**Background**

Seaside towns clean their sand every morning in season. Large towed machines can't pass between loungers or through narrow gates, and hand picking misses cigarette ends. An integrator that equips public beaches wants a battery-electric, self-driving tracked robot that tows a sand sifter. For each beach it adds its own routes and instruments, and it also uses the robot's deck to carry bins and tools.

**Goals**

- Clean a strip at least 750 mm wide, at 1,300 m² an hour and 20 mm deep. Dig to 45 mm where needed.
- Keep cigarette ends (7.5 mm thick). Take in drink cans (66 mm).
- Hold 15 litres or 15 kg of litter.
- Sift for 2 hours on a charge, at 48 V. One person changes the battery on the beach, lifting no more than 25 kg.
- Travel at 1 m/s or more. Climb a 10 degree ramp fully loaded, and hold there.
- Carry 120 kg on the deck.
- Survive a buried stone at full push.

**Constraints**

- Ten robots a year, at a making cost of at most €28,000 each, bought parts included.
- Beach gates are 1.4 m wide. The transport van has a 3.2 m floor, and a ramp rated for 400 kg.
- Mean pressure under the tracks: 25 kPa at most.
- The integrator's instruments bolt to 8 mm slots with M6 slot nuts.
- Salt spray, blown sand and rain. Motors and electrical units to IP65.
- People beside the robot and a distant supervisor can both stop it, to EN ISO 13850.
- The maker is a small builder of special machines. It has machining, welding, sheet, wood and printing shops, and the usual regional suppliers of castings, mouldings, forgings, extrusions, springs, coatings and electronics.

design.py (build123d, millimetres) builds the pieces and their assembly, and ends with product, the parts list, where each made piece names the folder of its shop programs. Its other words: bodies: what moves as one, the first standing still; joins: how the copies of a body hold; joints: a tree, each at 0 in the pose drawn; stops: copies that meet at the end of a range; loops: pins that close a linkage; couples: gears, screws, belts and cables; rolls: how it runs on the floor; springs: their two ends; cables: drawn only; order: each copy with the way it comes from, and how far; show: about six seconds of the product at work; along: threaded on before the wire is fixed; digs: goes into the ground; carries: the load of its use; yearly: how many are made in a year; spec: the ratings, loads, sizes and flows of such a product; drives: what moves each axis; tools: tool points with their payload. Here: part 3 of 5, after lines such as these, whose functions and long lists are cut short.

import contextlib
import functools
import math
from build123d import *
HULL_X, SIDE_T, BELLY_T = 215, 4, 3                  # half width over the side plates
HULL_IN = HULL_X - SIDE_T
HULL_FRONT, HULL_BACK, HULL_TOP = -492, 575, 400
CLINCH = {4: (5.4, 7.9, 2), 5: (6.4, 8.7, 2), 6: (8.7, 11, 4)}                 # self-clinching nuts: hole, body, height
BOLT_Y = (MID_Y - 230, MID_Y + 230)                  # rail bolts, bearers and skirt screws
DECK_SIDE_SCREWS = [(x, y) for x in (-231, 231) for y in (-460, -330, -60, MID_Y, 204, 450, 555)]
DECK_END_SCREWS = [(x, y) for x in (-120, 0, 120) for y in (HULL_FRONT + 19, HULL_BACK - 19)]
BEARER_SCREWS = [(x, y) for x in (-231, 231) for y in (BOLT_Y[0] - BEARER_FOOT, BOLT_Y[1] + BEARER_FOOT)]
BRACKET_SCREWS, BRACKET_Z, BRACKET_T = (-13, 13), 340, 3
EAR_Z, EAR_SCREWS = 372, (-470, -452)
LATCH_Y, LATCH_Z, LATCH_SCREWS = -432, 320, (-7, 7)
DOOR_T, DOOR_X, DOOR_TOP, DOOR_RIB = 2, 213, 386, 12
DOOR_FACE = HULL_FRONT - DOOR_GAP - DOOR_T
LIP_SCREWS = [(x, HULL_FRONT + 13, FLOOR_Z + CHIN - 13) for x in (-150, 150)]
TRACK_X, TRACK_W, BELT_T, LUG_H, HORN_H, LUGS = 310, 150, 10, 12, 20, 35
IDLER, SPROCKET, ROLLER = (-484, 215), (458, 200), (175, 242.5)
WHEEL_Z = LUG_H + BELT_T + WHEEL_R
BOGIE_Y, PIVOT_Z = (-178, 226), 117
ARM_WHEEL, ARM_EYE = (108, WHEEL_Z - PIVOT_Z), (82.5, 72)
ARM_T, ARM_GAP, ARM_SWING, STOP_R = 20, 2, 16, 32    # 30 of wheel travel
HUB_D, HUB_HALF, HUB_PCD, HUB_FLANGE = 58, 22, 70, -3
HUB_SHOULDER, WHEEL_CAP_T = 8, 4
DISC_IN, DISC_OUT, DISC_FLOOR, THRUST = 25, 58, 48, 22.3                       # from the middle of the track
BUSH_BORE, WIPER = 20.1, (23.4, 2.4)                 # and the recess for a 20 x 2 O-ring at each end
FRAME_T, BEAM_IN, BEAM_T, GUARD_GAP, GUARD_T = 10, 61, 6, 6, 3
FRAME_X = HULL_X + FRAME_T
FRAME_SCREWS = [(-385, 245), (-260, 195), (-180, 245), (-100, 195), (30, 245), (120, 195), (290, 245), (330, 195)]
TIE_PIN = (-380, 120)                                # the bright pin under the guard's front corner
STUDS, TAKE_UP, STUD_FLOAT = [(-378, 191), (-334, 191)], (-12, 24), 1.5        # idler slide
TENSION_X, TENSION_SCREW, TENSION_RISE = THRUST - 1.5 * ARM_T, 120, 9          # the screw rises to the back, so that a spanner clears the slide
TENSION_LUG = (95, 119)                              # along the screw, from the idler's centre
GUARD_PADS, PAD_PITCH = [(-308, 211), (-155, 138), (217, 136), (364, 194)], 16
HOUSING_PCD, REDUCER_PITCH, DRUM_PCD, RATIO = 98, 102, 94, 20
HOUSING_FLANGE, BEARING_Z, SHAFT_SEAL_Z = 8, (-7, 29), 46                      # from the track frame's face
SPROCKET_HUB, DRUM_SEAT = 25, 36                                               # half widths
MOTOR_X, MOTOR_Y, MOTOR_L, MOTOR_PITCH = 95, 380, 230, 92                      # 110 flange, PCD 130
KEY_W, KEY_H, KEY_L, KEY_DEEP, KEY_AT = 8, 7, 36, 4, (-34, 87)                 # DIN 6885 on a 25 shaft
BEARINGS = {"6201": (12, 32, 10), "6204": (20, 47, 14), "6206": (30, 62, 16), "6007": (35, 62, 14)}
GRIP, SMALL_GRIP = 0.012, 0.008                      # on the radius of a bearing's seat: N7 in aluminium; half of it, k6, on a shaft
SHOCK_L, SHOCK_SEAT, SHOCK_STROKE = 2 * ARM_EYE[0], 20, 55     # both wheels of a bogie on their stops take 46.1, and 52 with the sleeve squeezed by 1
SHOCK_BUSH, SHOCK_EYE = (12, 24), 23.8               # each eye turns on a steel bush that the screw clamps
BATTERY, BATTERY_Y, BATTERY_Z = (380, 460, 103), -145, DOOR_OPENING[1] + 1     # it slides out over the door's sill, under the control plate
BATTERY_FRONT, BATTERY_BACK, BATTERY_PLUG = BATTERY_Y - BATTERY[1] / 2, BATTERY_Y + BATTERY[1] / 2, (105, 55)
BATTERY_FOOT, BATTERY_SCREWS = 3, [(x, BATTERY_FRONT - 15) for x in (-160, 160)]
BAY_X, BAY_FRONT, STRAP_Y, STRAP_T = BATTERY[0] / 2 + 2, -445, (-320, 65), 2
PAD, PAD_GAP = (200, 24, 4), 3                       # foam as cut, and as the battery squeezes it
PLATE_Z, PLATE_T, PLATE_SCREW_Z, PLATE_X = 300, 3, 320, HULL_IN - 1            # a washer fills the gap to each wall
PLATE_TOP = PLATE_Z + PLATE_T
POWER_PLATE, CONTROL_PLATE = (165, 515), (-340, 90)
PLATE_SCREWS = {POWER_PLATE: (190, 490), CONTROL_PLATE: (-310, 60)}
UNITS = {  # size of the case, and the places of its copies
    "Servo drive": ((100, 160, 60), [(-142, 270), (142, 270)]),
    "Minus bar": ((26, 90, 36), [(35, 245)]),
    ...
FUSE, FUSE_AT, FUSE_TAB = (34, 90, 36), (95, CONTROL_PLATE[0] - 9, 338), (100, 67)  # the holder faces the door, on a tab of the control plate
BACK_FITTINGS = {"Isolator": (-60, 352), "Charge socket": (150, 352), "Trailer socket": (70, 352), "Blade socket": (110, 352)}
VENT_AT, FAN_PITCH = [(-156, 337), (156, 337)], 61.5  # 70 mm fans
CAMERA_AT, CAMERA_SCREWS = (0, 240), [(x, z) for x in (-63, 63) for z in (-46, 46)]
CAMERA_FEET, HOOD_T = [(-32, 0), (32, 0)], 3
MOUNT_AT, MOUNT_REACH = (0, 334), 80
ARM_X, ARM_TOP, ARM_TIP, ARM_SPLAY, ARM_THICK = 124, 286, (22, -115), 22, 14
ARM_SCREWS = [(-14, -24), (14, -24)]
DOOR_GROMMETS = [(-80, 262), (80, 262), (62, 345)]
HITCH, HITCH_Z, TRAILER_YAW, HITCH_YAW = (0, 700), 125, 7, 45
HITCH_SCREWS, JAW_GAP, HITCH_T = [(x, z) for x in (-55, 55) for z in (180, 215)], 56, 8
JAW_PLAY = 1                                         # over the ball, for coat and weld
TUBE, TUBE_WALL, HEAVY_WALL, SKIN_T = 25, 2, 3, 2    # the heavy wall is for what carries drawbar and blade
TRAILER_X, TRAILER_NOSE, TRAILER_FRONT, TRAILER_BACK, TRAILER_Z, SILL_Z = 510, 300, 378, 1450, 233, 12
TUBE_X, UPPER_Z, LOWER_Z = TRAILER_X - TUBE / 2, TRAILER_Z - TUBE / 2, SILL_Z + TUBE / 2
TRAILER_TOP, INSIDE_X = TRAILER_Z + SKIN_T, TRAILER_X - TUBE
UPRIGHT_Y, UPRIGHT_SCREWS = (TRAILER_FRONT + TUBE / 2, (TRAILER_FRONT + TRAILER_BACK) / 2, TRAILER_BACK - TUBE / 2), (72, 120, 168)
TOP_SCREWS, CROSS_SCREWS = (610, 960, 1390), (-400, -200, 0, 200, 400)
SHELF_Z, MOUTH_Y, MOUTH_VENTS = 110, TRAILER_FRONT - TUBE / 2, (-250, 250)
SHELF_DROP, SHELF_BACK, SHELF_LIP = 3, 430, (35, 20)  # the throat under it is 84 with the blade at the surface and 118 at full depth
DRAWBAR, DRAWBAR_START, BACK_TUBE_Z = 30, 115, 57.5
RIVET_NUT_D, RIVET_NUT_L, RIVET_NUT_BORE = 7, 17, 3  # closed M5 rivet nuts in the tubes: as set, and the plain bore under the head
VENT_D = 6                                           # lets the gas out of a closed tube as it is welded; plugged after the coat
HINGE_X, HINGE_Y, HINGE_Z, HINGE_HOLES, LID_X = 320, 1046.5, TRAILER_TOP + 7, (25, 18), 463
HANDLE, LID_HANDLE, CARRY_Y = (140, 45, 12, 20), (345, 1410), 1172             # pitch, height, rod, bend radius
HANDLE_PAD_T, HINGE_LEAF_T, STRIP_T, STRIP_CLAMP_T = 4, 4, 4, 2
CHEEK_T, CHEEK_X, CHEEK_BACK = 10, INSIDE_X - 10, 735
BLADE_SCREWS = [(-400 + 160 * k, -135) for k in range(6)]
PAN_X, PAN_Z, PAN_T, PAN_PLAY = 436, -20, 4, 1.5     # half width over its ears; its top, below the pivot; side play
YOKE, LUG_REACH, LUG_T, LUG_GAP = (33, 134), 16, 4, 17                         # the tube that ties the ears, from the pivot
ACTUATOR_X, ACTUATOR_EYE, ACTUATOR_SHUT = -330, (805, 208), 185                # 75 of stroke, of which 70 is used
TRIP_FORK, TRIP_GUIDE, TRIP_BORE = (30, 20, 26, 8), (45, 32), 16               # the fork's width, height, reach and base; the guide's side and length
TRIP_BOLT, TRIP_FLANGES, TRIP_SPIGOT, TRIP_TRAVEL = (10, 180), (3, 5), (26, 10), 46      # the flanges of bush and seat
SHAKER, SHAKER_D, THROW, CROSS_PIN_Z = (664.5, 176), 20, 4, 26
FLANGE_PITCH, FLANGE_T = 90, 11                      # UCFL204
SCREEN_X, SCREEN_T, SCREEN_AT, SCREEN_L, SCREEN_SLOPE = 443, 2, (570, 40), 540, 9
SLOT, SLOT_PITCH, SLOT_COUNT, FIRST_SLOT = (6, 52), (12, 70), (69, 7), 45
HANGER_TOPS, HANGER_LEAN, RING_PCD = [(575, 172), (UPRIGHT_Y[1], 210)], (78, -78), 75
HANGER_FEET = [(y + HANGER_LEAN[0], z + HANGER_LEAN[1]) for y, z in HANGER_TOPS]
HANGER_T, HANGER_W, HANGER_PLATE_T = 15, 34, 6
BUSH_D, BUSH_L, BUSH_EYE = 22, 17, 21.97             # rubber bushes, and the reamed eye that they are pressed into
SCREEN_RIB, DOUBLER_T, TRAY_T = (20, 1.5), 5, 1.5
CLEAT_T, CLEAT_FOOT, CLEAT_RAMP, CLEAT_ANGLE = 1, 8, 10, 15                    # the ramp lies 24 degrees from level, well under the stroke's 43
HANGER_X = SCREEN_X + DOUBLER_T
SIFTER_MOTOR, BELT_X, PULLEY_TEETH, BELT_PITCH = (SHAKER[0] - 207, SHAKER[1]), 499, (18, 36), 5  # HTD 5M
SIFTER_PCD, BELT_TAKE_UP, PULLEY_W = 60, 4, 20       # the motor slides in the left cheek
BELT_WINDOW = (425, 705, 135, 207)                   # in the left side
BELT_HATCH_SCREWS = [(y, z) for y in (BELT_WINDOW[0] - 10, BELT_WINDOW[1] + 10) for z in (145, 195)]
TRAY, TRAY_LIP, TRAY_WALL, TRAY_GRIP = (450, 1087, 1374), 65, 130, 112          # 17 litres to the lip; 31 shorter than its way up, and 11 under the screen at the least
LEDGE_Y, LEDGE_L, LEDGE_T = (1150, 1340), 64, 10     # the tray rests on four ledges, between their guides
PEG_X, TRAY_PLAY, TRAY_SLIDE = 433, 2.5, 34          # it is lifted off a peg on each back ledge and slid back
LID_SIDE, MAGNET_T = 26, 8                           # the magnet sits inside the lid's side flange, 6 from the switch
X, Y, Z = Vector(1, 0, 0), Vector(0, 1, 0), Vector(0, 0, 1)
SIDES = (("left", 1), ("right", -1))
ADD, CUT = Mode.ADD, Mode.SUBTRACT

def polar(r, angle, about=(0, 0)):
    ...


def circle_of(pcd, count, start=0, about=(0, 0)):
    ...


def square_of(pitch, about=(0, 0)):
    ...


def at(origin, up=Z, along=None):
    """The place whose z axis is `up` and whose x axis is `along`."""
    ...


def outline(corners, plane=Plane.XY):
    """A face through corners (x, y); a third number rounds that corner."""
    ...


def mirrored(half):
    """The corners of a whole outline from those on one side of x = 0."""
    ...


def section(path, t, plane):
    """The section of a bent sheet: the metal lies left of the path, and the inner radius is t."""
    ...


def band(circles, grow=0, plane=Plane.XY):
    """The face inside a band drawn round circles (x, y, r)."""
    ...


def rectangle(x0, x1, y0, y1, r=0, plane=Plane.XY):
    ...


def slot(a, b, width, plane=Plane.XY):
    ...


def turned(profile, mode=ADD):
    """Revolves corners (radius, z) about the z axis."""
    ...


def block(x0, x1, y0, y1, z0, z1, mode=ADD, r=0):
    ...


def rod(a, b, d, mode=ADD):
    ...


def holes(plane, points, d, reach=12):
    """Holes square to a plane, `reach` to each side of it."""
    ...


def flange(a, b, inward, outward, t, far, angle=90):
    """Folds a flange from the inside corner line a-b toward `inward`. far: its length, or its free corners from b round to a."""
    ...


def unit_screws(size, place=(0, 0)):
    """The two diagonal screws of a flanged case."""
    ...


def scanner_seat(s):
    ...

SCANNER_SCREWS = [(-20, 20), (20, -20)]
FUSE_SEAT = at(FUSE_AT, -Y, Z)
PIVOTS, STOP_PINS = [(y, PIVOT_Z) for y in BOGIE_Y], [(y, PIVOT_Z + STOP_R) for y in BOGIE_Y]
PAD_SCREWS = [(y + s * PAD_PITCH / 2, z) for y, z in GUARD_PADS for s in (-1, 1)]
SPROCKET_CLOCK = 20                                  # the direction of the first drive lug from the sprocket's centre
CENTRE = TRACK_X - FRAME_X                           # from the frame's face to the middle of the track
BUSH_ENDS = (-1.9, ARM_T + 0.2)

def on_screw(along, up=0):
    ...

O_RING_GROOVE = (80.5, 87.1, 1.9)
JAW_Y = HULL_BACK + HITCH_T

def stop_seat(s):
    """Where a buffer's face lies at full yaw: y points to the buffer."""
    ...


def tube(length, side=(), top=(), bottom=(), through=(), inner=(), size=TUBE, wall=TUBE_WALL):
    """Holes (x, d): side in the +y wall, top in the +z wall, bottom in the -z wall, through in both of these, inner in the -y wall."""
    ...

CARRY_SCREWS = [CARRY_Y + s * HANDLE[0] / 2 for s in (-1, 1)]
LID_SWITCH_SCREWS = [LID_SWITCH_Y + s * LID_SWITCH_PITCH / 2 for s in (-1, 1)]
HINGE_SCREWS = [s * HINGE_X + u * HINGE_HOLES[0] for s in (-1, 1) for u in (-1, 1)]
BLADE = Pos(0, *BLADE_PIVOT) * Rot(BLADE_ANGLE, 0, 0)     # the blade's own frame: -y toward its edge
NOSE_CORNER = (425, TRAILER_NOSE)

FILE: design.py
def make_belt_hatch():
    """Belt, pulleys and the motor's screws are reached, and the shaft is drawn, through here"""
    front, back, low, high = BELT_WINDOW
    with BuildPart() as hatch:
        extrude(rectangle(front - 18, back + 18, low - 6, high + 6, 6, Plane.YZ), SKIN_T)
        holes(Plane.YZ, BELT_HATCH_SCREWS, 4.5)
    return hatch.part


def make_back_sheet():
    with BuildPart() as sheet:
        extrude(rectangle(-TRAILER_X, TRAILER_X, BACK_TUBE_Z - TUBE / 2, TRAILER_Z, 2, Plane.XZ), -SKIN_T)
        holes(Plane.XZ, [(x, z) for x in CROSS_SCREWS for z in (BACK_TUBE_Z, UPPER_Z)], 5.5)
    return sheet.part


def back_strip(low, high, t):
    with BuildPart() as strip:
        extrude(rectangle(-INSIDE_X, INSIDE_X, low, high, 3, Plane.XZ), -t)
        holes(Plane.XZ, [(x, BACK_TUBE_Z) for x in CROSS_SCREWS], 5.5)
    return strip.part


def make_smoothing_strip():
    """Levels the sifted sand"""
    return back_strip(1, BACK_TUBE_Z + 12, STRIP_T)


def make_strip_clamp():
    return back_strip(BACK_TUBE_Z - 10, BACK_TUBE_Z + 10, STRIP_CLAMP_T)


TOP_SHEET_SCREWS = [(x, UPRIGHT_Y[0]) for x in CROSS_SCREWS] + [(s * TUBE_X, y) for s in (-1, 1) for y in TOP_SCREWS]


def make_top_sheet():
    edge, back = TRAILER_X + SKIN_T, TRAILER_BACK + SKIN_T
    with BuildPart() as sheet:
        extrude(outline(mirrored([NOSE_CORNER, (edge, TRAILER_FRONT - 6), (edge, back, 2), (LID_X + 3, back, 2), (LID_X + 3, HINGE_Y - 1.5, 2)])), SKIN_T)
        flange((-NOSE_CORNER[0] + 6, TRAILER_NOSE, 0), (NOSE_CORNER[0] - 6, TRAILER_NOSE, 0), -Z, -Y, SKIN_T, 33)
        for s in (-1, 1):
            a, b = Vector(s * NOSE_CORNER[0], TRAILER_NOSE), Vector(s * edge, TRAILER_FRONT - 6)
            along = (b - a).normalized()
            flange(a + along * 2, b - along * 7, -Z, along.cross(Z) * s, SKIN_T, 33)
        holes(Plane.XY, TOP_SHEET_SCREWS + [(x, HINGE_Y - HINGE_HOLES[1]) for x in HINGE_SCREWS], 5.5)
        holes(Plane.XY, [(s * TUBE_X, y) for s in (-1, 1) for y in CARRY_SCREWS], 6.6)
    return sheet.part


LID_HANDLE_SCREWS = [(s * LID_HANDLE[0] + u * HANDLE[0] / 2, LID_HANDLE[1]) for s in (-1, 1) for u in (-1, 1)]


def make_lid():
    back = TRAILER_BACK + SKIN_T + 3
    with BuildPart() as lid:
        block(-LID_X + 2, LID_X - 2, HINGE_Y + 1.5, back, 0, SKIN_T)
        flange((-LID_X + 6, back, 0), (LID_X - 6, back, 0), -Z, Y, SKIN_T, 14)
        for s in (-1, 1):
            flange((s * (LID_X - 2), HINGE_Y + 12, 0), (s * (LID_X - 2), TRAILER_BACK - TUBE - 6, 0), -Z, X * s, SKIN_T, LID_SIDE)
        holes(Plane.YZ.offset(-LID_X), [(y, UPPER_Z - TRAILER_Z) for y in LID_SWITCH_SCREWS], 4, 3)
        holes(Plane.XY, [(x, HINGE_Y + HINGE_HOLES[1]) for x in HINGE_SCREWS], 5.5)
        holes(Plane.XY, LID_HANDLE_SCREWS, 6.6)
    return lid.part


def hinge_leaf(s, knuckles):
    """Friction hinge about the x axis; its leaf lies toward s * y."""
    with BuildPart() as leaf:
        block(-40, 40, s * 7.5, s * 27, -7, HINGE_LEAF_T - 7, r=2)
        for x0, x1 in knuckles:
            rod((x0, 0, 0), (x1, 0, 0), 13.6)
            block(x0, x1, 0, s * 8, -6.9, -3)
        rod((-40, 0, 0), (40, 0, 0), 5, ADD if s < 0 else CUT)
        holes(Plane.XY.offset(-5), [(u * HINGE_HOLES[0], s * HINGE_HOLES[1]) for u in (-1, 1)], 5.5)
    return leaf.part


def make_hinge_base():
    return hinge_leaf(-1, [(-40, -24), (-8, 8), (24, 40)])


def make_hinge_flap():
    return hinge_leaf(1, [(-24, -8), (8, 24)])


def make_handle():
    pitch, high, d, r = HANDLE
    with BuildPart() as handle:
        with BuildLine(Plane.XZ):
            FilletPolyline((-pitch / 2, 0), (-pitch / 2, high), (pitch / 2, high), (pitch / 2, 0), radius=r)
        with BuildSketch(Plane((-pitch / 2, 0, 0))):
            Circle(d / 2)
        sweep()
        holes(Plane.XY, [(-pitch / 2, 0), (pitch / 2, 0)], 6, 13)
    return handle.part


def make_handle_pad():
    with BuildPart() as pad:
        block(-110, 110, -14, 14, 0, HANDLE_PAD_T, r=4)
        holes(Plane.XY, [(-HANDLE[0] / 2, 0), (HANDLE[0] / 2, 0)], 6.6)
    return pad.part


def make_shelf():
    """Welded behind the mouth bar, as the web that carries the drawbar's pull to the cheeks; its back rises with the blade's pan."""
    z = SHELF_Z - SHELF_DROP - SKIN_T
    with BuildPart() as shelf:
        extrude(section([(TRAILER_FRONT, z), (SHELF_BACK, z), (SHELF_BACK + SHELF_LIP[0], z + SHELF_LIP[1])], SKIN_T, Plane.YZ), CHEEK_X, both=True)
    return shelf.part


# ======================================================================== Sifter
def make_blade_pan():
    """Its ears lead the sand between the screen's walls, and rise to the yoke."""
    inside, (u, v) = PAN_X - PAN_T, YOKE
    with BuildPart() as pan:
        block(-inside, inside, -150, 10, PAN_Z - PAN_T, PAN_Z)
        for s in (-1, 1):
            ear = [(s * inside, y, z) for y, z in ((38, -4), (u + 17, v - 20), (u + 17, v + 13), (u + 13, v + 17), (u - 13, v + 17), (u - 19, v + 8), (-30, 58), (-105, 36), (-150, 22))]
            flange((s * inside, -150, PAN_Z), (s * inside, 10, PAN_Z), Z, X * s, PAN_T, [(s * inside, 10, PAN_Z + 2 * PAN_T), *ear])
        holes(Plane.YZ, [(0, 0)], 12.3, INSIDE_X)
        holes(Plane.XY.offset(PAN_Z), BLADE_SCREWS, 6.6)
    return pan.part


RIB_X, RIB = PAN_X - 15, BLADE * Pos(0, -55, PAN_Z - PAN_T - TUBE / 2)


def make_blade_rib():
    return tube(2 * RIB_X, side=[(0, VENT_D)], wall=HEAVY_WALL)


def make_blade_yoke():
    return tube(2 * (PAN_X - PAN_T))


BLADE_SLEEVE = (PAN_T + 2 * PAN_PLAY, 2)             # journal and flange


def make_blade_sleeve():
    length, collar = BLADE_SLEEVE
    with BuildPart() as sleeve:
        turned([(4.2, 0), (5.7, 0), (6, 0.3), (6, length), (10, length), (10, length + collar), (4.2, length + collar)])
    return sleeve.part


def side_stud(d, length, deep=20):
    """Welded through a plate, and tapped M8."""
    with BuildPart() as stud:
        turned([(0, 0), (d / 2, 0), (d / 2, length - 0.5), (d / 2 - 0.5, length), (0, length)])
        holes(Plane.XY.offset(length), [(0, 0)], 8, deep)
    return stud.part


def make_blade_stud():
    return side_stud(20, INSIDE_X - PAN_X - PAN_PLAY)


def actuator_eye():
    rod((0.5 - LUG_GAP / 2, 0, 0), (LUG_GAP / 2 - 0.5, 0, 0), 18)
    block(0.5 - LUG_GAP / 2, LUG_GAP / 2 - 0.5, -9, 9, 0, 14)


def make_actuator_case():
    """Eye at the origin, axis along z, pin along x; the motor lies beside the tube."""
    with BuildPart() as case:
        actuator_eye()
        block(-19, 64, -19, 19, 14, 50, r=14)
        rod((0, 0, 50), (0, 0, ACTUATOR_SHUT - 20), 28)
        rod((44, 0, 50), (44, 0, 122), 36)
        rod((0, 0, 30), (0, 0, ACTUATOR_SHUT), 18.1, CUT)
        holes(Plane.YZ, [(0, 0)], 8.1)
    return case.part


def make_actuator_rod():
    with BuildPart() as piston:
        actuator_eye()
        rod((0, 0, 14), (0, 0, ACTUATOR_SHUT - 30), 18)
        holes(Plane.YZ, [(0, 0)], 8.1)
    return piston.part


# Chrome-silicon wire, ends ground: 26.4 N/mm, 660 N as fitted against 400 from the deepest cut; 1,870 N and 930 MPa at the end of its travel; solid at 66, 69 at the shortest
TRIP_SPRING = {"wire": 5.5, "outer": 38, "active_coils": 10, "free_length": 140, "fitted_length": 115}


def make_trip_spring():
    return make_ring(TRIP_SPRING["outer"] - 2 * TRIP_SPRING["wire"], TRIP_SPRING["outer"], TRIP_SPRING["fitted_length"])


def make_trip_fork():
    """Takes the actuator's back eye, at the origin, and holds the head of the trip bolt, which runs along z."""
    wide, high, reach, base = TRIP_FORK
    with BuildPart() as fork:
        block(-wide / 2, wide / 2, -high / 2, high / 2, -12, reach)
        block(-LUG_GAP / 2, LUG_GAP / 2, -high / 2, high / 2, -12, reach - base, CUT)
        holes(Plane.YZ, [(0, 0)], 8.4, wide)
        holes(Plane.XY.offset(reach), [(0, 0)], TRIP_BOLT[0] + 0.5)
    return fork.part


def make_trip_bush():
    """The bolt's plain shank slides in it; its flange seats the spring."""
    bore, seat, rim, spigot, end = TRIP_BOLT[0] / 2 + 0.15, TRIP_BORE / 2 + 0.04, TRIP_SPRING["outer"] / 2, TRIP_SPIGOT[0] / 2, 1 - TRIP_GUIDE[1]
    t, top = TRIP_FLANGES[0], TRIP_FLANGES[0] + TRIP_SPIGOT[1]
    with BuildPart() as bush:
        turned([(bore, end), (seat - 0.6, end), (seat, end + 0.6), (seat, 0), (rim, 0), (rim, t), (spigot, t), (spigot, top - 1), (spigot - 1, top), (bore, top)])
    return bush.part


def make_trip_seat():
    """Its spigot guides the spring, and meets the bush before the coils close."""
    bore, rim, spigot, end = TRIP_BOLT[0] / 2 + 0.25, TRIP_SPRING["outer"] / 2, TRIP_SPIGOT[0] / 2, TRIP_SPIGOT[1] + TRIP_TRAVEL - TRIP_SPRING["fitted_length"]
    with BuildPart() as seat:
        turned([(bore, end), (spigot - 1, end), (spigot, end + 1), (spigot, 0), (rim, 0), (rim, TRIP_FLANGES[1]), (bore, TRIP_FLANGES[1])])
    return seat.part


BLADE_EDGE, BLADE_BEVEL, BLADE_LAND, BLADE_T = -200, 25, 0.5, 4


def make_blade():
    """Toothed wear strip, bevelled on top."""
    teeth = [corner for k in range(11) for corner in ((-440 + 80 * k, BLADE_EDGE), (-385 + 80 * k, BLADE_EDGE), (-372.5 + 80 * k, BLADE_EDGE + 22, 3))][:-1]
    shift = 12.5
    with BuildPart() as blade:
        extrude(outline([(c[0] + shift, *c[1:]) for c in teeth] + [(440 - shift, -120, 4), (shift - 440, -120, 4)]), BLADE_T)
        extrude(outline([(BLADE_EDGE - 1, BLADE_LAND - math.tan(math.radians(BLADE_BEVEL))), (BLADE_EDGE + 10, BLADE_LAND + 10 * math.tan(math.radians(BLADE_BEVEL))), (BLADE_EDGE - 1, 8)], Plane.YZ), 450, both=True, mode=CUT)
        holes(Plane.XY, BLADE_SCREWS, 6.6)
    return blade.part


SCREEN = Pos(0, *SCREEN_AT) * Rot(SCREEN_SLOPE, 0, 0)     # the screen's own frame: y up its slope
on_screen = lambda y, z: tuple((SCREEN.inverse() * Pos(0, y, z)).position)[1:]
ECCENTRIC = (SHAKER[0] + THROW, SHAKER[1])
SCREEN_LANDS = [FIRST_SLOT + (k + 0.5) * SLOT_PITCH[1] for k in range(SLOT_COUNT[1])]    # between the rows of slots: a cleat stands on each
SCREEN_RIBS = SCREEN_LANDS[0], SCREEN_LANDS[2], SCREEN_LANDS[5]                          # the first and the last lie under the hangers' feet


def slots(centre, size, pitch, count, t):
    """A field of slots through a floor on z = 0."""
    with Locations(Pos(*centre)), GridLocations(*pitch, *count):
        Box(*size, 2 * t, mode=CUT)


def make_screen():
    inside = SCREEN_X - SCREEN_T
    with BuildPart() as screen:
        block(-inside, inside, 0, SCREEN_L, 0, SCREEN_T)
        for s in (-1, 1):                            # the walls start low, under the blade's studs
            wall = [(s * inside, u, v) for u, v in ((SCREEN_L, 50), (SCREEN_L / 2, 60), (140, 72), (32, 72), (22, 9), (0, 9))]
            flange((s * inside, 0, SCREEN_T), (s * inside, SCREEN_L, SCREEN_T), Z, X * s, SCREEN_T, wall)
        holes(Plane.YZ, [on_screen(*foot) for foot in HANGER_FEET], 8.2, INSIDE_X)
        slots((0, FIRST_SLOT + (SLOT_COUNT[1] - 1) / 2 * SLOT_PITCH[1]), SLOT, SLOT_PITCH, SLOT_COUNT, SCREEN_T)
    return screen.part


def make_screen_rib():
    return tube(2 * SCREEN_X, size=SCREEN_RIB[0], wall=SCREEN_RIB[1])


def doubler(foot, rib):
    """Welded on the outside of the screen's wall and on the end of a rib, which takes the moment of rod and hanger: about 35 MPa with 10 kg of sand at 4 g."""
    (u, v), low = on_screen(*foot), -SCREEN_RIB[0] - 3
    with BuildPart() as plate:
        extrude(outline([(rib - 20, low, 4), (rib + 20, low, 4), (u + 32, v + 20, 14), (u - 32, v + 20, 14)], Plane.YZ), DOUBLER_T / 2, both=True)
        holes(Plane.YZ, [(u, v)], 8.2)
    return plate.part


def make_front_doubler():
    return doubler(HANGER_FEET[0], SCREEN_RIBS[0])


def make_rear_doubler():
    return doubler(HANGER_FEET[1], SCREEN_RIBS[2])


def make_screen_cleat():
    """A low saw tooth: litter hops over it, and what rolls can't roll back."""
    with BuildPart() as cleat:
        extrude(section([(-CLEAT_FOOT - 1, 0), (-1, 0), polar(CLEAT_RAMP, CLEAT_ANGLE, (-1, 0))], CLEAT_T, Plane.YZ), SCREEN_X - 30, both=True)
    return cleat.part


def make_rod_ring():
    """Seat for a 6007 bearing; z runs inward from the rod."""
    with BuildPart() as ring:
        turned([(31.5, 0), (43.5, 0), (44, 0.5), (44, 16.5), (43.5, 17), (27, 17), (27, 14), (31 - GRIP, 14), (31 - GRIP, 0.5)])
        holes(Plane.XY, circle_of(RING_PCD, 4, 45), 5, 17)
    return ring.part


ECCENTRIC_SECTION = [(0, 0), (16.9, 0), (17.5 + GRIP / 2, 0.6), (17.5 + GRIP / 2, 14), (21.5, 14), (21.5, 33.5), (21, 34), (0, 34)]


def make_eccentric():
    """About its journal; the shaft's bore lies toward -x."""
    with BuildPart() as sleeve:
        turned(ECCENTRIC_SECTION)
        holes(Plane.XY, [(-THROW, 0)], SHAKER_D, 40)
        holes(Plane.YZ, [(0, CROSS_PIN_Z)], 6, 25)
    return sleeve.part


ROD_X = SCREEN_X - SCREEN_T - (BUSH_L + HANGER_T) / 2         # the inner face of a rod
ROD_L = math.dist(ECCENTRIC, HANGER_FEET[1])


def make_shaker_rod():
    """From the eccentric to the foot of a rear hanger."""
    with BuildPart() as link:
        extrude(slot((0, 0), (ROD_L, 0), HANGER_W), HANGER_T)
        rod((0, 0, 0), (0, 0, HANGER_T), 94)
        fillet([e for e in link.edges().filter_by(Axis.Z) if 40 < e.center().X < 50 and abs(e.center().Y) > 10], 30)
        holes(Plane.XY, [(0, 0)], 54, HANGER_T)
        holes(Plane.XY, circle_of(RING_PCD, 4, 45), 5.5, HANGER_T)
        holes(Plane.XY, [(ROD_L, 0)], BUSH_EYE, HANGER_T)
    return link.part


def make_shaker_shaft():
    """The two cross holes keep the eccentrics in step."""
    with BuildPart() as shaft:
        rod((0, 0, 2 - CHEEK_X), (0, 0, BELT_X + PULLEY_W / 2), SHAKER_D)
        holes(Plane.YZ, [(0, s * (ROD_X - CROSS_PIN_Z)) for s in (-1, 1)], 6)
    return shaft.part


def make_flange_housing():
    with BuildPart() as housing:
        extrude(band([(-FLANGE_PITCH / 2, 0, 11.5), (0, -0.01, 30), (FLANGE_PITCH / 2, 0, 11.5), (0, 0.01, 30)]), FLANGE_T)
        rod((0, 0, 0), (0, 0, 25.5), 59)
        holes(Plane.XY, [(0, 0)], 29.1, 30)
        holes(Plane.XY, [(-FLANGE_PITCH / 2, 0), (FLANGE_PITCH / 2, 0)], 12)
    return housing.part


def make_flange_insert():
    with BuildPart() as insert:
        turned([(10, 2.3), (14.5, 2.3), (14.5, 33.3), (10, 33.3)])
    return insert.part


def make_hanger():
    length = math.hypot(*HANGER_LEAN)
    with BuildPart() as hanger:
        extrude(slot((0, 0), (length, 0), HANGER_W), HANGER_T)
        holes(Plane.XY, [(0, 0), (length, 0)], BUSH_EYE, HANGER_T)
    return hanger.part


def make_rubber_bush(outer):
    """Rubber bonded between two steel sleeves: it twists, and nothing slides. Rubber and outer sleeve are one piece"""
    return make_ring(14.04, BUSH_D, HANGER_T, (BUSH_L - HANGER_T) / 2) if outer else make_ring(8.1, 14, BUSH_L)


def make_hanger_stud():
    return side_stud(16, INSIDE_X - HANGER_X - BUSH_L, 17)


PULLEY_R = [teeth * BELT_PITCH / math.pi / 2 - 0.57 for teeth in PULLEY_TEETH]


def pulley(k, bore, screw):
    """Without a hub: the set screw goes in between the teeth, from -x, and sinks below their roots."""
    r = PULLEY_R[k]
    Cylinder(r, PULLEY_W)
    holes(Plane.XY, circle_of(2 * r - 1, PULLEY_TEETH[k]), 3, 8.5)
    holes(Plane.XY, [(0, 0)], bore, PULLEY_W)
    rod((0, 0, 0), (-r - 1, 0, 0), screw, CUT)


def make_motor_pulley():
    with BuildPart() as wheel:
        pulley(0, 10, 4)
        for s in (-1, 1):                            # flanges keep the belt on
            turned([(8, s * 9), (16.5, s * 9), (16.5, s * PULLEY_W / 2), (8, s * PULLEY_W / 2)])
    return wheel.part


def make_shaker_pulley():
    with BuildPart() as wheel:
        pulley(1, SHAKER_D, 6)
    return wheel.part


def make_shaker_belt():
    run = [(*SIFTER_MOTOR, PULLEY_R[0]), (*SHAKER, PULLEY_R[1])]
    with BuildPart() as belt:
        extrude(band(run, 1.8, Plane.YZ), 7.5, both=True)
        extrude(band(run, 0, Plane.YZ), 7.5, both=True, mode=CUT)
    return belt.part


def make_sifter_motor():
    with BuildPart() as motor:
        turned([(0, -130), (34, -130), (38, -126), (38, 0), (15, 0), (15, 2), (5.1, 2), (5.1, -12), (20.3, -12), (20.3, -110), (0, -110)])
        holes(Plane.XY, circle_of(SIFTER_PCD, 4, 45), 6, 12)
    return motor.part


def make_sifter_rotor():
    with BuildPart() as rotor:
        turned([(0, -109.8), (20, -109.8), (20, -12.2), (5, -12.2), (5, 34), (0, 34)])
    return rotor.part


TRAY_MID = sum(TRAY[1:]) / 2
TRAY_GRIP_SCREWS = [(TRAY_MID + s * HANDLE[0] / 2, TRAY_GRIP) for s in (-1, 1)]


def make_litter_tray():
    """Its front wall ends just under the screen; turned round, its back wall meets the screen and its holes miss the pegs. The frame's shaking levels the heap."""
    w, front, back = TRAY
    with BuildPart() as tray:
        block(-w, w, front, back, 0, TRAY_T)
        flange((-w + 2, front, TRAY_T), (w - 2, front, TRAY_T), Z, -Y, TRAY_T, TRAY_LIP)
        flange((-w + 2, back, TRAY_T), (w - 2, back, TRAY_T), Z, Y, TRAY_T, TRAY_WALL)
        for s in (-1, 1):
            flange((s * w, front + 2, TRAY_T), (s * w, back - 2, TRAY_T), Z, X * s, TRAY_T, TRAY_WALL)
        extrude([slot((s * PEG_X - 4, LEDGE_Y[1]), (s * PEG_X + 4, LEDGE_Y[1]), 12) for s in (-1, 1)], TRAY_T, mode=CUT)
        holes(Plane.YZ, TRAY_GRIP_SCREWS, 6.6, INSIDE_X)
        slots((0, TRAY_MID), (4, 66), (25, 80), (33, 3), TRAY_T)
    return tray.part


# ======================================================================== Standard parts
HEADS = {"ISO4762": {3: (5.5, 3), 4: (7, 4), 5: (8.5, 5), 6: (10, 6), 8: (13, 8), 10: (16, 10)},
         "ISO7380": {3: (5.7, 1.65), 4: (7.6, 2.2), 5: (9.5, 2.75), 6: (10.5, 3.3), 8: (14, 4.4)},
         "ISO10642": {5: (11.2, 3.1)},
         "ISO4017": {8: (13, 5.3), 10: (16, 6.4), 16: (24, 10)}}
NUTS = {4: (7, 3.2, 5), 5: (8, 4.7, 6.2), 6: (10, 5.2, 7), 8: (13, 6.8, 9.2), 10: (16, 8.4, 11.4), 16: (24, 14.8, 19.6), 20: (30, 18, 22)}
KEYS = {3: 2, 4: 2.5, 5: 3, 6: 4, 8: 5, 10: 6}


def hexagon(flats, z0, z1, mode=ADD):
    extrude(outline(circle_of(flats / math.cos(math.pi / 6), 6), Plane.XY.offset(z0)), z1 - z0, mode=mode)

def make_screw(standard, d, length):
    across, high = HEADS[standard][d] if standard in HEADS else (d, 0)
    with BuildPart() as screw:
        rod((0, 0, -length), (0, 0, 0), d)
        if standard == "ISO4017":
            hexagon(across, 0, high)
        elif standard == "ISO4762":
            rod((0, 0, 0), (0, 0, high), across)
            hexagon(KEYS[d] + (d > 3) * 0.5 + (d > 4) * 0.5, high / 2, high, CUT)
        elif standard == "ISO7380":
            turned([(0, 0), (across / 2, 0), (across / 2, high * 0.35), (across * 0.27, high), (0, high)])
            hexagon(KEYS[d], high * 0.35, high, CUT)
        elif standard == "ISO10642":
            turned([(0, -high), (d / 2, -high), (across / 2, 0), (0, 0)])
            hexagon(KEYS[d], -2, 0, CUT)
        else:
            hexagon(d / 2, -d / 3, 0, CUT)
    return screw.part


def make_nut(standard, d):
    flats, high, collar = NUTS[d]
    with BuildPart() as nut:
        hexagon(flats, 0, d / 2 if standard == "ISO4035" else high)
        if standard == "ISO10511":
            rod((0, 0, 0), (0, 0, collar), flats * 0.9)
        holes(Plane.XY, [(0, 0)], d, 2 * d)
    return nut.part


def make_ring(bore, outside, high, z=0):
    """Washers, inserts, standoffs and the rings of ball bearings."""
    with BuildPart() as ring:
        turned([(bore / 2, z), (outside / 2, z), (outside / 2, z + high), (bore / 2, z + high)])
    return ring.part


def make_bearing_ring(size, outer):
    bore, outside, wide = BEARINGS[size]
    race = bore + 0.32 * (outside - bore)
    return make_ring(race + 0.1, outside, wide) if outer else make_ring(bore, race, wide)


def make_clinch_nut(d):
    hole, body, high = CLINCH[d]
    with BuildPart() as nut:
        turned([(d / 2, -0.9), (hole / 2, -0.9), (hole / 2, 0), (body / 2, 0), (body / 2, high), (d / 2, high)])
    return nut.part


def make_stud(d=6, length=16):
    """Drawn without its ribbed head, which the press sinks flush into the sheet"""
    with BuildPart() as stud:
        turned([(0, 0), (d / 2, 0), (d / 2, length - d / 10), (d * 0.4, length), (0, length)])
    return stud.part


def make_rivet_nut():
    """Flush head on z = 0; drawn without the fold behind the wall"""
    r = RIVET_NUT_D / 2
    with BuildPart() as nut:
        turned([(2.8, 0), (r, 0), (r, 0.5 - RIVET_NUT_L), (r - 0.5, -RIVET_NUT_L), (0, -RIVET_NUT_L), (0, 2 - RIVET_NUT_L), (2.5, 2 - RIVET_NUT_L), (2.5, -RIVET_NUT_BORE), (2.8, -RIVET_NUT_BORE)])
    return nut.part


def make_o_ring(bore, cord):
    with BuildPart() as ring:
        Torus((bore + cord) / 2, cord / 2)
    return ring.part


def make_gland():
    with BuildPart() as gland:
        turned([(5, -8), (8, -8), (8, 0), (7.6, 0), (7.6, 7), (10.6, 7), (10.6, 25, 5), (5, 25)])
        hexagon(19, 0, 3.5)
        holes(Plane.XY, [(0, 0)], 10, 30)
    return gland.part


def make_grommet(hole, bore):
    """For a 2 mm sheet that lies below z = 0; its tapered lip snaps through the hole."""
    r = hole / 2
    with BuildPart() as grommet:
        turned([(bore / 2, -4), (r, -4), (r + 0.8, -2), (r, -2), (r, 0), (r + 2.5, 0), (r + 2, 2), (bore / 2, 2)])
    return grommet.part


# ======================================================================== Where each copy sits, in the order of assembly
# Every screw without a lock nut is set with threadlocker. Track frames, hitch plate, reducers, the door's fittings and the heads
# of screws through hull, deck or door are bedded in sealant. Neither is drawn or listed as a join
PLACES, BODIES, ORDER = {}, {"frame": []}, [[]]
JOINS, JOINTS, STOPS, LOOPS, COUPLES, SPRINGS, DRIVES, WHEELS_ON_FLOOR = ([] for _ in range(8))
TRAILER = Pos(*HITCH, 0) * Rot(0, 0, TRAILER_YAW)
BASE = [Location()]                                  # the frame that places are given in: the tractor's, then the trailer's


def spot(*p):
    return list((BASE[0] * Pos(*p)).position)


def heading(v):
    return [round(b - a, 9) + 0.0 for a, b in zip(BASE[0].position, (BASE[0] * Pos(v)).position)]


def z_of(place):
    return (place * Pos(0, 0, 1)).position - place.position


def copy(name, place, body="frame"):
    PLACES.setdefault(name, []).append(BASE[0] * place)
    BODIES.setdefault(body, []).append(f"{name}-{len(PLACES[name])}")
    return BODIES[body][-1]


def step(names, way=None, travel=60):
    """way: where it comes from, or its moves from its place outward."""
    move = {} if way is None or not ORDER[-1] else {"path": [heading(v) for v in way]} if isinstance(way, list) else {"from": heading(way.normalized()), "travel": travel}
    ORDER[-1].append({"put": list(names), **move})
    return names


def fit(name, places, body="frame", way=None, travel=60):
    """Puts copies in, each along its own z axis unless a way is given."""
    places, ways, names = places if isinstance(places, list) else [places], {}, []
    for place in places:
        names.append(copy(name, place, body))
        ways.setdefault(tuple(round(v, 4) for v in z_of(place)) if way is None else None, []).append(names[-1])
    for own, together in ways.items():
        step(together, way if own is None else Vector(own), travel)
    return names


def unit(parts, place, way=None, travel=60):
    """Puts in the parts (name, body[, place]) of one bought unit."""
    return step([copy(p[0], p[2] if len(p) > 2 else place, p[1]) for p in parts], z_of(place) if way is None else way, travel)


@contextlib.contextmanager
def aside(name, way, travel=200):
    """What is fitted inside is built on the bench first."""
    ORDER.append([])
    yield
    steps = ORDER.pop()
    ORDER[-1].append({"group": name, "steps": steps})
    step(["@" + name], way, travel)


def screws(name, places, body="frame"):
    return fit(name, places, body, travel=int(name.rpartition("x")[2]) + 4)


def nuts(size, places, body="frame"):
    return fit(f"Lock nut M{size}", places, body, travel=16)


def on(place, points, z=0, flip=False):
    """Places at points of a place's xy plane."""
    return [place * Pos(x, y, z) * Rot(180 * flip, 0, 0) for x, y in points]


def across(x, points, s):
    """Places at stations (y, z) on the plane s * x, facing outward; s = -1 is the right side."""
    return [at((s * x, y, z), X * s) for y, z in points]


def join(kind, a, b):
    JOINS.extend([p, q, kind] for p in a for q in b)


def joint(name, kind, parent, point, axis, **more):
    JOINTS.append({"name": name, "type": kind, "on": parent, "moves": name, "at": spot(*point), "axis": heading(axis), **more})
    return name


def stops(name, ends, pairs):
    STOPS.extend({"joint": name, "at": end, "between": list(pair)} for end, pair in zip(ends, pairs))


def bearing(size, place, fixed, turning, way, travel=60):
    outer, inner = unit([(f"Bearing {size} outer", fixed), (f"Bearing {size} inner", turning)], place, way, travel)
    return [outer], [inner]


def clinch(sheet, places, d=4, t=2, body="frame"):
    """Presses a nut into the back of a sheet t thick at each place on its face."""
    join("press", fit(f"Clinch nut M{d}", [p * Pos(0, 0, -t) * Rot(180, 0, 0) for p in places], body, travel=8), sheet)


def rivet_nuts(bar, places, body):
    """Sets a nut in the wall of one tube at each place; it is upset behind the wall and listed as crimped"""
    join("crimp", fit("Rivet nut", places, body, travel=RIVET_NUT_L + 4), [bar])


def caps(name, bar, places, body):
    join("weld", bar, fit(name, places, body, travel=20))


def vent_plugs(bar, places, body):
    join("snap", fit("Vent plug", places, body, travel=12), bar)


def gland(place, t):
    fit("Cable gland", place, travel=30)
    fit("Gland nut", place * Pos(0, 0, -t) * Rot(180, 0, 0), travel=12)


def twin_wheel(centre, holder, wheel):
    """Hub, bearings, live axle and two discs; the hub's flange lies on the holder's inner face."""
    up, flipped = z_of(centre), centre * Rot(180, 0, 0)
    hub = fit("Wheel hub", centre, holder, -up)
    screws("Cap screw M6x20", on(centre, circle_of(HUB_PCD, 3, 60), HUB_FLANGE, True), holder)
    first = bearing("6204", flipped * Pos(0, 0, HUB_SHOULDER), holder, wheel, -up, 30)
    axle = fit("Wheel axle", centre, wheel, travel=100)
    second = bearing("6204", centre * Pos(0, 0, HUB_SHOULDER), holder, wheel, up)
    join("press", hub, first[0] + second[0])
    join("press", axle, first[1] + second[1])
    discs = fit("Road wheel", [centre, flipped], wheel)
    fit("Wheel cap", [p * Pos(0, 0, DISC_FLOOR) for p in (centre, flipped)], wheel)
    screws("Button screw M8x20", [p * Pos(0, 0, DISC_FLOOR + WHEEL_CAP_T) for p in (centre, flipped)], wheel)
    return discs


LIP_OUT = (-Y - Z).normalized()
BRACKET_STUDS = [(y + d, BRACKET_Z) for y in BOLT_Y for d in BRACKET_SCREWS]
EAR_STUDS = [(y, EAR_Z) for y in EAR_SCREWS]


def fit_hull():
    belly, inside = fit("Belly", Location()), []
    join("press", fit("Short standoff", on(Pos(0, 0, HULL_TOP - BELLY_T), DECK_END_SCREWS), way=-Z, travel=10), belly)
    clinch(belly, [at(p, LIP_OUT) for p in LIP_SCREWS], 5, BELLY_T)
    with aside("battery tray", Z, 320):
        tray = fit("Battery tray", Pos(0, 0, BATTERY_Z))
        join("weld", tray, fit("Battery strap", [Pos(0, y, BATTERY_Z) for y in STRAP_Y]))
        clinch(tray, on(Pos(0, 0, BATTERY_Z), BATTERY_SCREWS), 6, STRAP_T)
    for side, s in SIDES:
        with aside(side + " hull side", X * s, 60):
            wall = fit(f"{side.title()} hull side", Location())
            flange_holes = [p for p in DECK_SIDE_SCREWS + BEARER_SCREWS if p[0] * s > 0]
            join("press", fit("Deck standoff", on(Pos(0, 0, HULL_TOP - SIDE_T), flange_holes), way=-Z, travel=10), wall)
            join("press", fit("Stud", across(HULL_IN, BRACKET_STUDS + EAR_STUDS, s), way=X * -s, travel=20), wall)
        inside += wall
    join("weld", belly, inside + tray)               # MIG, seams closed all round
    with aside("hitch bracket", Y):
        plate = fit("Hitch plate", Pos(0, HULL_BACK, 0))
        jaws = fit("Hitch jaw", [Pos(0, 0, HITCH_Z - JAW_GAP / 2 - HITCH_T), Pos(0, 0, HITCH_Z + JAW_GAP / 2 + JAW_PLAY)], way=Y)
        join("weld", jaws, plate + fit("Yaw stop", [stop_seat(s) * Pos(0, 0, HITCH_Z) for _, s in SIDES], way=Y))
    fit("Hitch backing", Pos(0, HULL_BACK - BELLY_T, 0), way=-Y)
    fit("Washer M10", [at((x, JAW_Y, z), Y) for x, z in HITCH_SCREWS], travel=10)
    screws("Cap screw M10x25", [at((x, JAW_Y + 2, z), Y) for x, z in HITCH_SCREWS])
    for side, s in SIDES:
        with aside(side + " track frame", X * s):
            frame = fit("Track frame", Pos(s * (HULL_X + FRAME_T / 2) - FRAME_T / 2, 0, 0))
            for name, stations in (("Pivot pin", PIVOTS), ("Idler stud", STUDS), ("Stop pin", STOP_PINS), ("Tie pin", [TIE_PIN]), ("Roller axle", [ROLLER])):
                join("weld", frame, fit(name, across(FRAME_X, stations, s)))
        screws("Cap screw M8x12", [p * Rot(180, 0, 0) for p in across(HULL_IN, FRAME_SCREWS, s)])


def fit_drive(side, s):
    track, rotor = side + " track", side + " rotor"
    reducer, motor = at((s * HULL_IN, *SPROCKET), X * s), at((s * MOTOR_X, MOTOR_Y, SPROCKET[1]), Y, -X)
    clock = at((s * FRAME_X, *SPROCKET), X * s, Vector(0, *polar(1, SPROCKET_CLOCK)))
    with aside(side + " gear motor", [X * (-7 * s), -Y * 40, Z * 300]):
        gears = unit([("Reducer case", "frame"), ("Reducer output", track, clock * Pos(0, 0, HULL_IN - FRAME_X)), ("Reducer input", rotor, motor)], reducer)
        servo = unit([("Motor stator", "frame"), ("Motor rotor", rotor)], motor, -Y)
        screws("Cap screw M8x25", on(motor, square_of(MOTOR_PITCH), -12, True))
    seat = at((s * FRAME_X, *SPROCKET), X * s)
    with aside(side + " output", X * s, 120):
        housing = fit("Drive housing", seat)
        join("press", housing, fit("Shaft seal", seat * Pos(0, 0, SHAFT_SEAL_Z), way=X * -s, travel=80))
        outboard = bearing("6206", seat * Pos(0, 0, BEARING_Z[1]), "frame", track, X * -s, 80)
        shaft = fit("Drive shaft", clock, track, X * -s, 140)
        inboard = bearing("6206", seat * Pos(0, 0, BEARING_Z[0]), "frame", track, X * -s, 80)
        join("press", housing, outboard[0] + inboard[0])
        join("press", shaft, outboard[1] + inboard[1])
        join("snap", fit("Circlip", seat * Pos(0, 0, BEARING_Z[0] - 2), way=X * -s), housing)
        fit("Housing O-ring", seat * Pos(0, 0, O_RING_GROOVE[2] / 2), way=X * -s, travel=70)
        fit("Key", [clock * Pos(0, 0, z) for z in KEY_AT], track, Vector(0, *polar(1, SPROCKET_CLOCK)))
    screws("Cap screw M8x16", on(seat, circle_of(HOUSING_PCD, 6), HOUSING_FLANGE))
    screws("Button screw M8x30", across(FRAME_X, square_of(REDUCER_PITCH, SPROCKET), s))     # once the housing has centred the reducer; 5.6 from the belt, which floats 1.5 here
    middle = clock * Pos(0, 0, CENTRE)
    with aside(side + " sprocket", X * s, 130):
        hub, sprocket = fit("Sprocket hub", middle, track), fit("Sprocket", middle, track)
        join("weld", hub, sprocket)
        fit("Sprocket drum", [middle, middle * Rot(180, 0, 0)], track)
        screws("Cap screw M6x80", on(middle, circle_of(DRUM_PCD, 4, 45), DRUM_SEAT), track)
        nuts(6, on(middle, circle_of(DRUM_PCD, 4, 45), -DRUM_SEAT, True), track)
    fit("Wheel cap", middle * Pos(0, 0, SPROCKET_HUB), track)
    screws("Button screw M8x20", middle * Pos(0, 0, SPROCKET_HUB + WHEEL_CAP_T), track)
    joint(track, "hinge", "frame", (s * TRACK_X, *SPROCKET), X)
    joint(rotor, "hinge", "frame", (s * MOTOR_X, MOTOR_Y, SPROCKET[1]), Y)
    COUPLES.append({"follows": rotor, "drive": track, "ratio": s * RATIO, "between": [gears[2], gears[1]], "unit": True})
    DRIVES.append({"joint": track, "by": servo, "rated": 100, "peak": 240, "speed": 900, "brake": True})   # 5.7 N m at 42 A, 13.6 at 100 A, x 20 x 0.9; 1.2 m/s
    return sprocket[0]


def fit_bogie(side, s, k):
    x, y, name = s * TRACK_X, BOGIE_Y[k], f"{side} bogie {k + 1}"
    sleeve = fit("Stop sleeve", at((x - s * THRUST, *STOP_PINS[k]), X * s), travel=100)
    arms, wheels, shock, piston = {}, [], name + " damper", name + " rod"
    front, back = ((x, y + end * ARM_EYE[0], PIVOT_Z + ARM_EYE[1]) for end in (-1, 1))
    with aside(name, X * s, 170):
        for end in (-1, 1):
            arm, wheel = (f"{side} {what} {2 * k + (end + 3) // 2}" for what in ("arm", "road wheel"))
            place = at((x + end * ARM_GAP, y, PIVOT_Z), X * end, Y * end)
            with aside(arm, Y * end, 170):
                crank = fit("Suspension arm", place, arm)
                join("press", crank, fit("Arm bush", place, arm, X * -end))
                for z, way in zip(BUSH_ENDS, (-1, 1)):
                    fit("Pivot O-ring", place * Pos(0, 0, z - way * WIPER[1] / 2), arm, X * (way * end), 8)
                discs = twin_wheel(place * Pos(*ARM_WHEEL, -ARM_GAP), arm, wheel)
            joint(arm, "hinge", "frame", (x, y, PIVOT_Z), X * end, range=[0, ARM_SWING])
            joint(wheel, "hinge", arm, (x, y + end * ARM_WHEEL[0], WHEEL_Z), X)
            stops(arm, (0, ARM_SWING), [crank + sleeve] * 2)
            arms[end] = arm
            wheels.append((wheel, discs[0]))
        bushes = [("Shock bush", arms[-1], at(front, X)), ("Shock bush", arms[1], at(back, X))]
        parts = unit([("Shock body", shock), ("Shock rod", piston, at(back, -Y)), ("Suspension spring", shock, at(front, Y) * Pos(0, 0, SHOCK_SEAT)), *bushes], at(front, Y), Z)
        for end, eye in ((-1, front), (1, back)):
            screws("Cap screw M8x45", at(Vector(eye) + X * (end * (ARM_GAP + ARM_T)), X * end), arms[end])
            nuts(8, at(Vector(eye) - X * (end * SHOCK_BUSH[1] / 2), X * -end), arms[end])
    joint(shock, "hinge", arms[-1], front, X)
    joint(piston, "slide", shock, back, Y, range=[-SHOCK_STROKE, 0])
    LOOPS.append({"between": [piston, arms[1]], "at": list(back), "axis": [1, 0, 0]})
    SPRINGS.append({"copy": parts[2], "from": [shock, list(Vector(front) + Y * SHOCK_SEAT)], "to": [piston, list(Vector(back) - Y * SHOCK_SEAT)]})
    return wheels


def fit_track_unit(side, s):
    sprocket, x = fit_drive(side, s), s * TRACK_X
    wheels = fit_bogie(side, s, 0) + fit_bogie(side, s, 1)
    slide, idler, adjuster, roller = (f"{side} {what}" for what in ("tensioner", "idler", "tension screw", "roller"))
    screw_x, idler_x, rise = x + s * TENSION_X, x + s * (THRUST - ARM_T - ARM_GAP), Vector(0, *on_screw(1))
    on_adjuster = lambda along: Vector(screw_x, *IDLER) + rise * along
    with aside(idler, X * s, 170):
        carrier = fit("Idler carrier", at((x + s * (THRUST - ARM_T / 2) - ARM_T / 2, *IDLER), X), slide)
        discs = twin_wheel(at((idler_x, *IDLER), X * s), slide, idler)
        with aside(side + " tension block", rise, 160):
            fit("Tension block", at((screw_x, *IDLER), X))
            with aside(side + " adjuster", rise, 120):
                bolt = fit("Hex screw M10x120", at(on_adjuster(HUB_D / 2 + TENSION_SCREW), rise), adjuster)
                fit("Nut M10", at(on_adjuster(TENSION_LUG[1]), rise), way=-rise, travel=120)
    backed_off, hub, studs = 360 * TAKE_UP[1] / 1.5, f"Wheel hub-{len(PLACES['Wheel hub'])}", [f"Idler stud-{k + 1 - s}" for k in (1, 2)]
    # With the guard off, the studs' screws are slackened and the screw jacks the slide over its take-up; only its backing off is listed
    joint(adjuster, "screw", "frame", on_adjuster(HUB_D / 2), rise, pitch=1.5, range=[0, backed_off])
    joint(slide, "slide", "frame", (x, *IDLER), Y, range=list(TAKE_UP), after={adjuster: backed_off}, holds_by=bolt + [hub])
    stops(slide, TAKE_UP, [carrier + studs[1:], carrier + studs[:1]])
    joint(idler, "hinge", slide, (idler_x, *IDLER), X)
    middle = at((x, *ROLLER), X * s)
    with aside(roller, X * s, 170):
        spool = fit("Carrier roller", middle, roller)
        fit("Roller spacer", middle, travel=110)
        rings = [bearing("6201", p * Pos(0, 0, DISC_OUT - 12), roller, "frame", z_of(p)) for p in (middle, middle * Rot(180, 0, 0))]
        join("press", spool, rings[0][0] + rings[1][0])
    fit("Large washer M6", middle * Pos(0, 0, DISC_OUT - 2))
    screws("Button screw M6x12", middle * Pos(0, 0, DISC_OUT - 0.4))
    joint(roller, "hinge", "frame", (x, *ROLLER), X)
    belt = copy("Track", Pos(x, 0, 0))
    ORDER[-1].append({"put": [belt], "in_place": "wound"})       # endless: flexed over the wheels with the idler drawn back; it travels, but is listed with the frame
    for wheel, rim in wheels + [(idler, discs[0]), (roller, spool[0])]:
        COUPLES.append({"follows": wheel, "drive": side + " track", "between": [rim, sprocket], "belt": belt})
    fit("Pin sleeve", across(TRACK_X + THRUST, PIVOTS + STUDS, s))
    beam_out = TRACK_X + BEAM_IN + BEAM_T
    fit("Outer beam", Pos(s * (beam_out - BEAM_T / 2) - BEAM_T / 2, 0, 0), way=X * s)
    screws("Button screw M8x20", across(beam_out, PIVOTS + STUDS, s))
    screws("Button screw M6x16", across(beam_out, STOP_PINS + [TIE_PIN], s))
    fit("Guard pad", across(beam_out, GUARD_PADS, s))
    fit("Track guard", Pos(s * (beam_out + GUARD_GAP + GUARD_T / 2) - GUARD_T / 2, 0, 0), way=X * s)
    screws("Button screw M5x16", across(beam_out + GUARD_GAP + GUARD_T, PAD_SCREWS, s))


def fit_units(units, z, screw, inside=lambda place: True):
    for name, (size, places) in units.items():
        for place in filter(inside, places):
            fit(name, Pos(*place, z), travel=120)
            screws(screw, on(Pos(0, 0, z + 3), unit_screws(size, place)))


def fit_electrics():
    """With the door off, the fuses are at hand, and the battery is unplugged and drawn out after two screws."""
    join("glue", fit("Battery pad", at((0, BATTERY_BACK + PAD_GAP, BATTERY_Z + PAD[1] / 2 + 4), -Y)), ["Battery tray-1"])
    join("glue", fit("Battery pad", at((0, STRAP_Y[1], BATTERY_Z + BATTERY[2] + PAD_GAP), -Z), travel=40), ["Battery strap-2"])
    for name, span in (("Power plate", POWER_PLATE), ("Control plate", CONTROL_PLATE)):
        with aside(name.lower(), Z, 150):
            plate = fit(name, Pos(0, 0, PLATE_Z))
            clinch(plate, [p for _, s in SIDES for p in across(PLATE_X, [(y, PLATE_SCREW_Z) for y in PLATE_SCREWS[span]], s)], 5, PLATE_T)
            clinch(plate, [Pos(*p, PLATE_TOP) for size, places in UNITS.values() for place in places if span[0] < place[1] < span[1] for p in unit_screws(size, place)], 4, PLATE_T)
            if span == CONTROL_PLATE:
                clinch(plate, on(FUSE_SEAT, unit_screws(FUSE)), 4, PLATE_T)
                fit("Main fuse", FUSE_SEAT)
                screws("Cap screw M4x8", on(FUSE_SEAT, unit_screws(FUSE), 3))
            fit_units(UNITS, PLATE_TOP, "Cap screw M4x8", lambda place: span[0] < place[1] < span[1])
        fit("Washer M5", [p for _, s in SIDES for p in across(PLATE_X, [(y, PLATE_SCREW_Z) for y in PLATE_SCREWS[span]], s)], way=Z, travel=25)
        screws("Button screw M5x10", [p for _, s in SIDES for p in across(HULL_X, [(y, PLATE_SCREW_Z) for y in PLATE_SCREWS[span]], s)])
    for name, (x, z) in BACK_FITTINGS.items():
        fit(name, at((x, HULL_BACK, z), Y))
        fit("Panel nut", at((x, HULL_BACK - BELLY_T, z), -Y), travel=33)
    fit("Battery", Pos(0, BATTERY_Y, BATTERY_Z), way=-Y, travel=600)
    screws("Cap screw M6x10", on(Pos(0, 0, BATTERY_Z + BATTERY_FOOT), BATTERY_SCREWS))


DOOR = Location(Plane.XZ.offset(-DOOR_FACE))         # x across, y up, z out of the door


def fit_door():
    join("glue", fit("Door seal", Location(Plane.XZ.offset(-HULL_FRONT))), ["Belly-1"])
    with aside("door", -Y, 120):
        door = fit("Door", Location())
        clinch(door, on(DOOR * Pos(*CAMERA_AT), CAMERA_SCREWS))
        for vent in VENT_AT:                         # the left fan draws in, the right one blows out
            fit("Vent hood", on(DOOR, [vent]))
            fit("Fan", on(DOOR, [vent], -DOOR_T, True) if vent[0] > 0 else on(DOOR, [vent], -DOOR_T - 25), way=Y)
            screws("Button screw M4x35", on(DOOR, square_of(FAN_PITCH, vent), HOOD_T))
            nuts(4, on(DOOR, square_of(FAN_PITCH, vent), -DOOR_T - 25, True))
        join("snap", fit("Grommet", on(DOOR, DOOR_GROMMETS), travel=20), door)
        fit("Camera hood", on(DOOR, [CAMERA_AT]))
        screws("Button screw M4x8", on(DOOR * Pos(*CAMERA_AT), CAMERA_SCREWS, HOOD_T))
        fit("Front camera", on(DOOR, [CAMERA_AT]))
        screws("Button screw M4x8", on(DOOR * Pos(*CAMERA_AT), CAMERA_FEET, -DOOR_T, True))
        with aside("depth camera", -Y):
            fit("Camera mount", on(DOOR, [MOUNT_AT]))
            fit("Depth camera", DOOR * Pos(*MOUNT_AT) * Pos(0, -8, MOUNT_REACH + 12), way=Z)
        screws("Button screw M6x12", on(DOOR, [MOUNT_AT], -DOOR_T, True))
        for side, s in SIDES:
            root = Pos(s * ARM_X, DOOR_FACE, ARM_TOP)
            with aside(side + " scanner", -Y):
                arm = fit(f"{side.title()} scanner arm", root)
                join("press", fit("Insert M4", [root * at((x, 0, z), Y) for x, z in ARM_SCREWS], travel=20), arm)      # melted in
                unit([("Front scanner", "frame"), ("Front scanner window", "frame")], root * scanner_seat(s) * Pos(0, 0, -ARM_THICK), -Z)
                screws("Button screw M3x20", on(root * scanner_seat(s), SCANNER_SCREWS))
            screws("Button screw M4x8", [root * at((x, DOOR_T, z), Y) for x, z in ARM_SCREWS])
    screws("Button screw M5x8", [at(Vector(p) + LIP_OUT * DOOR_T, LIP_OUT) for p in LIP_SCREWS])
    for _, s in SIDES:
        place = at((s * HULL_X, LATCH_Y, LATCH_Z), X * s, -Y)
        fit("Latch", place)
        screws("Button screw M4x6", on(place, [(0, y) for y in LATCH_SCREWS], 2))
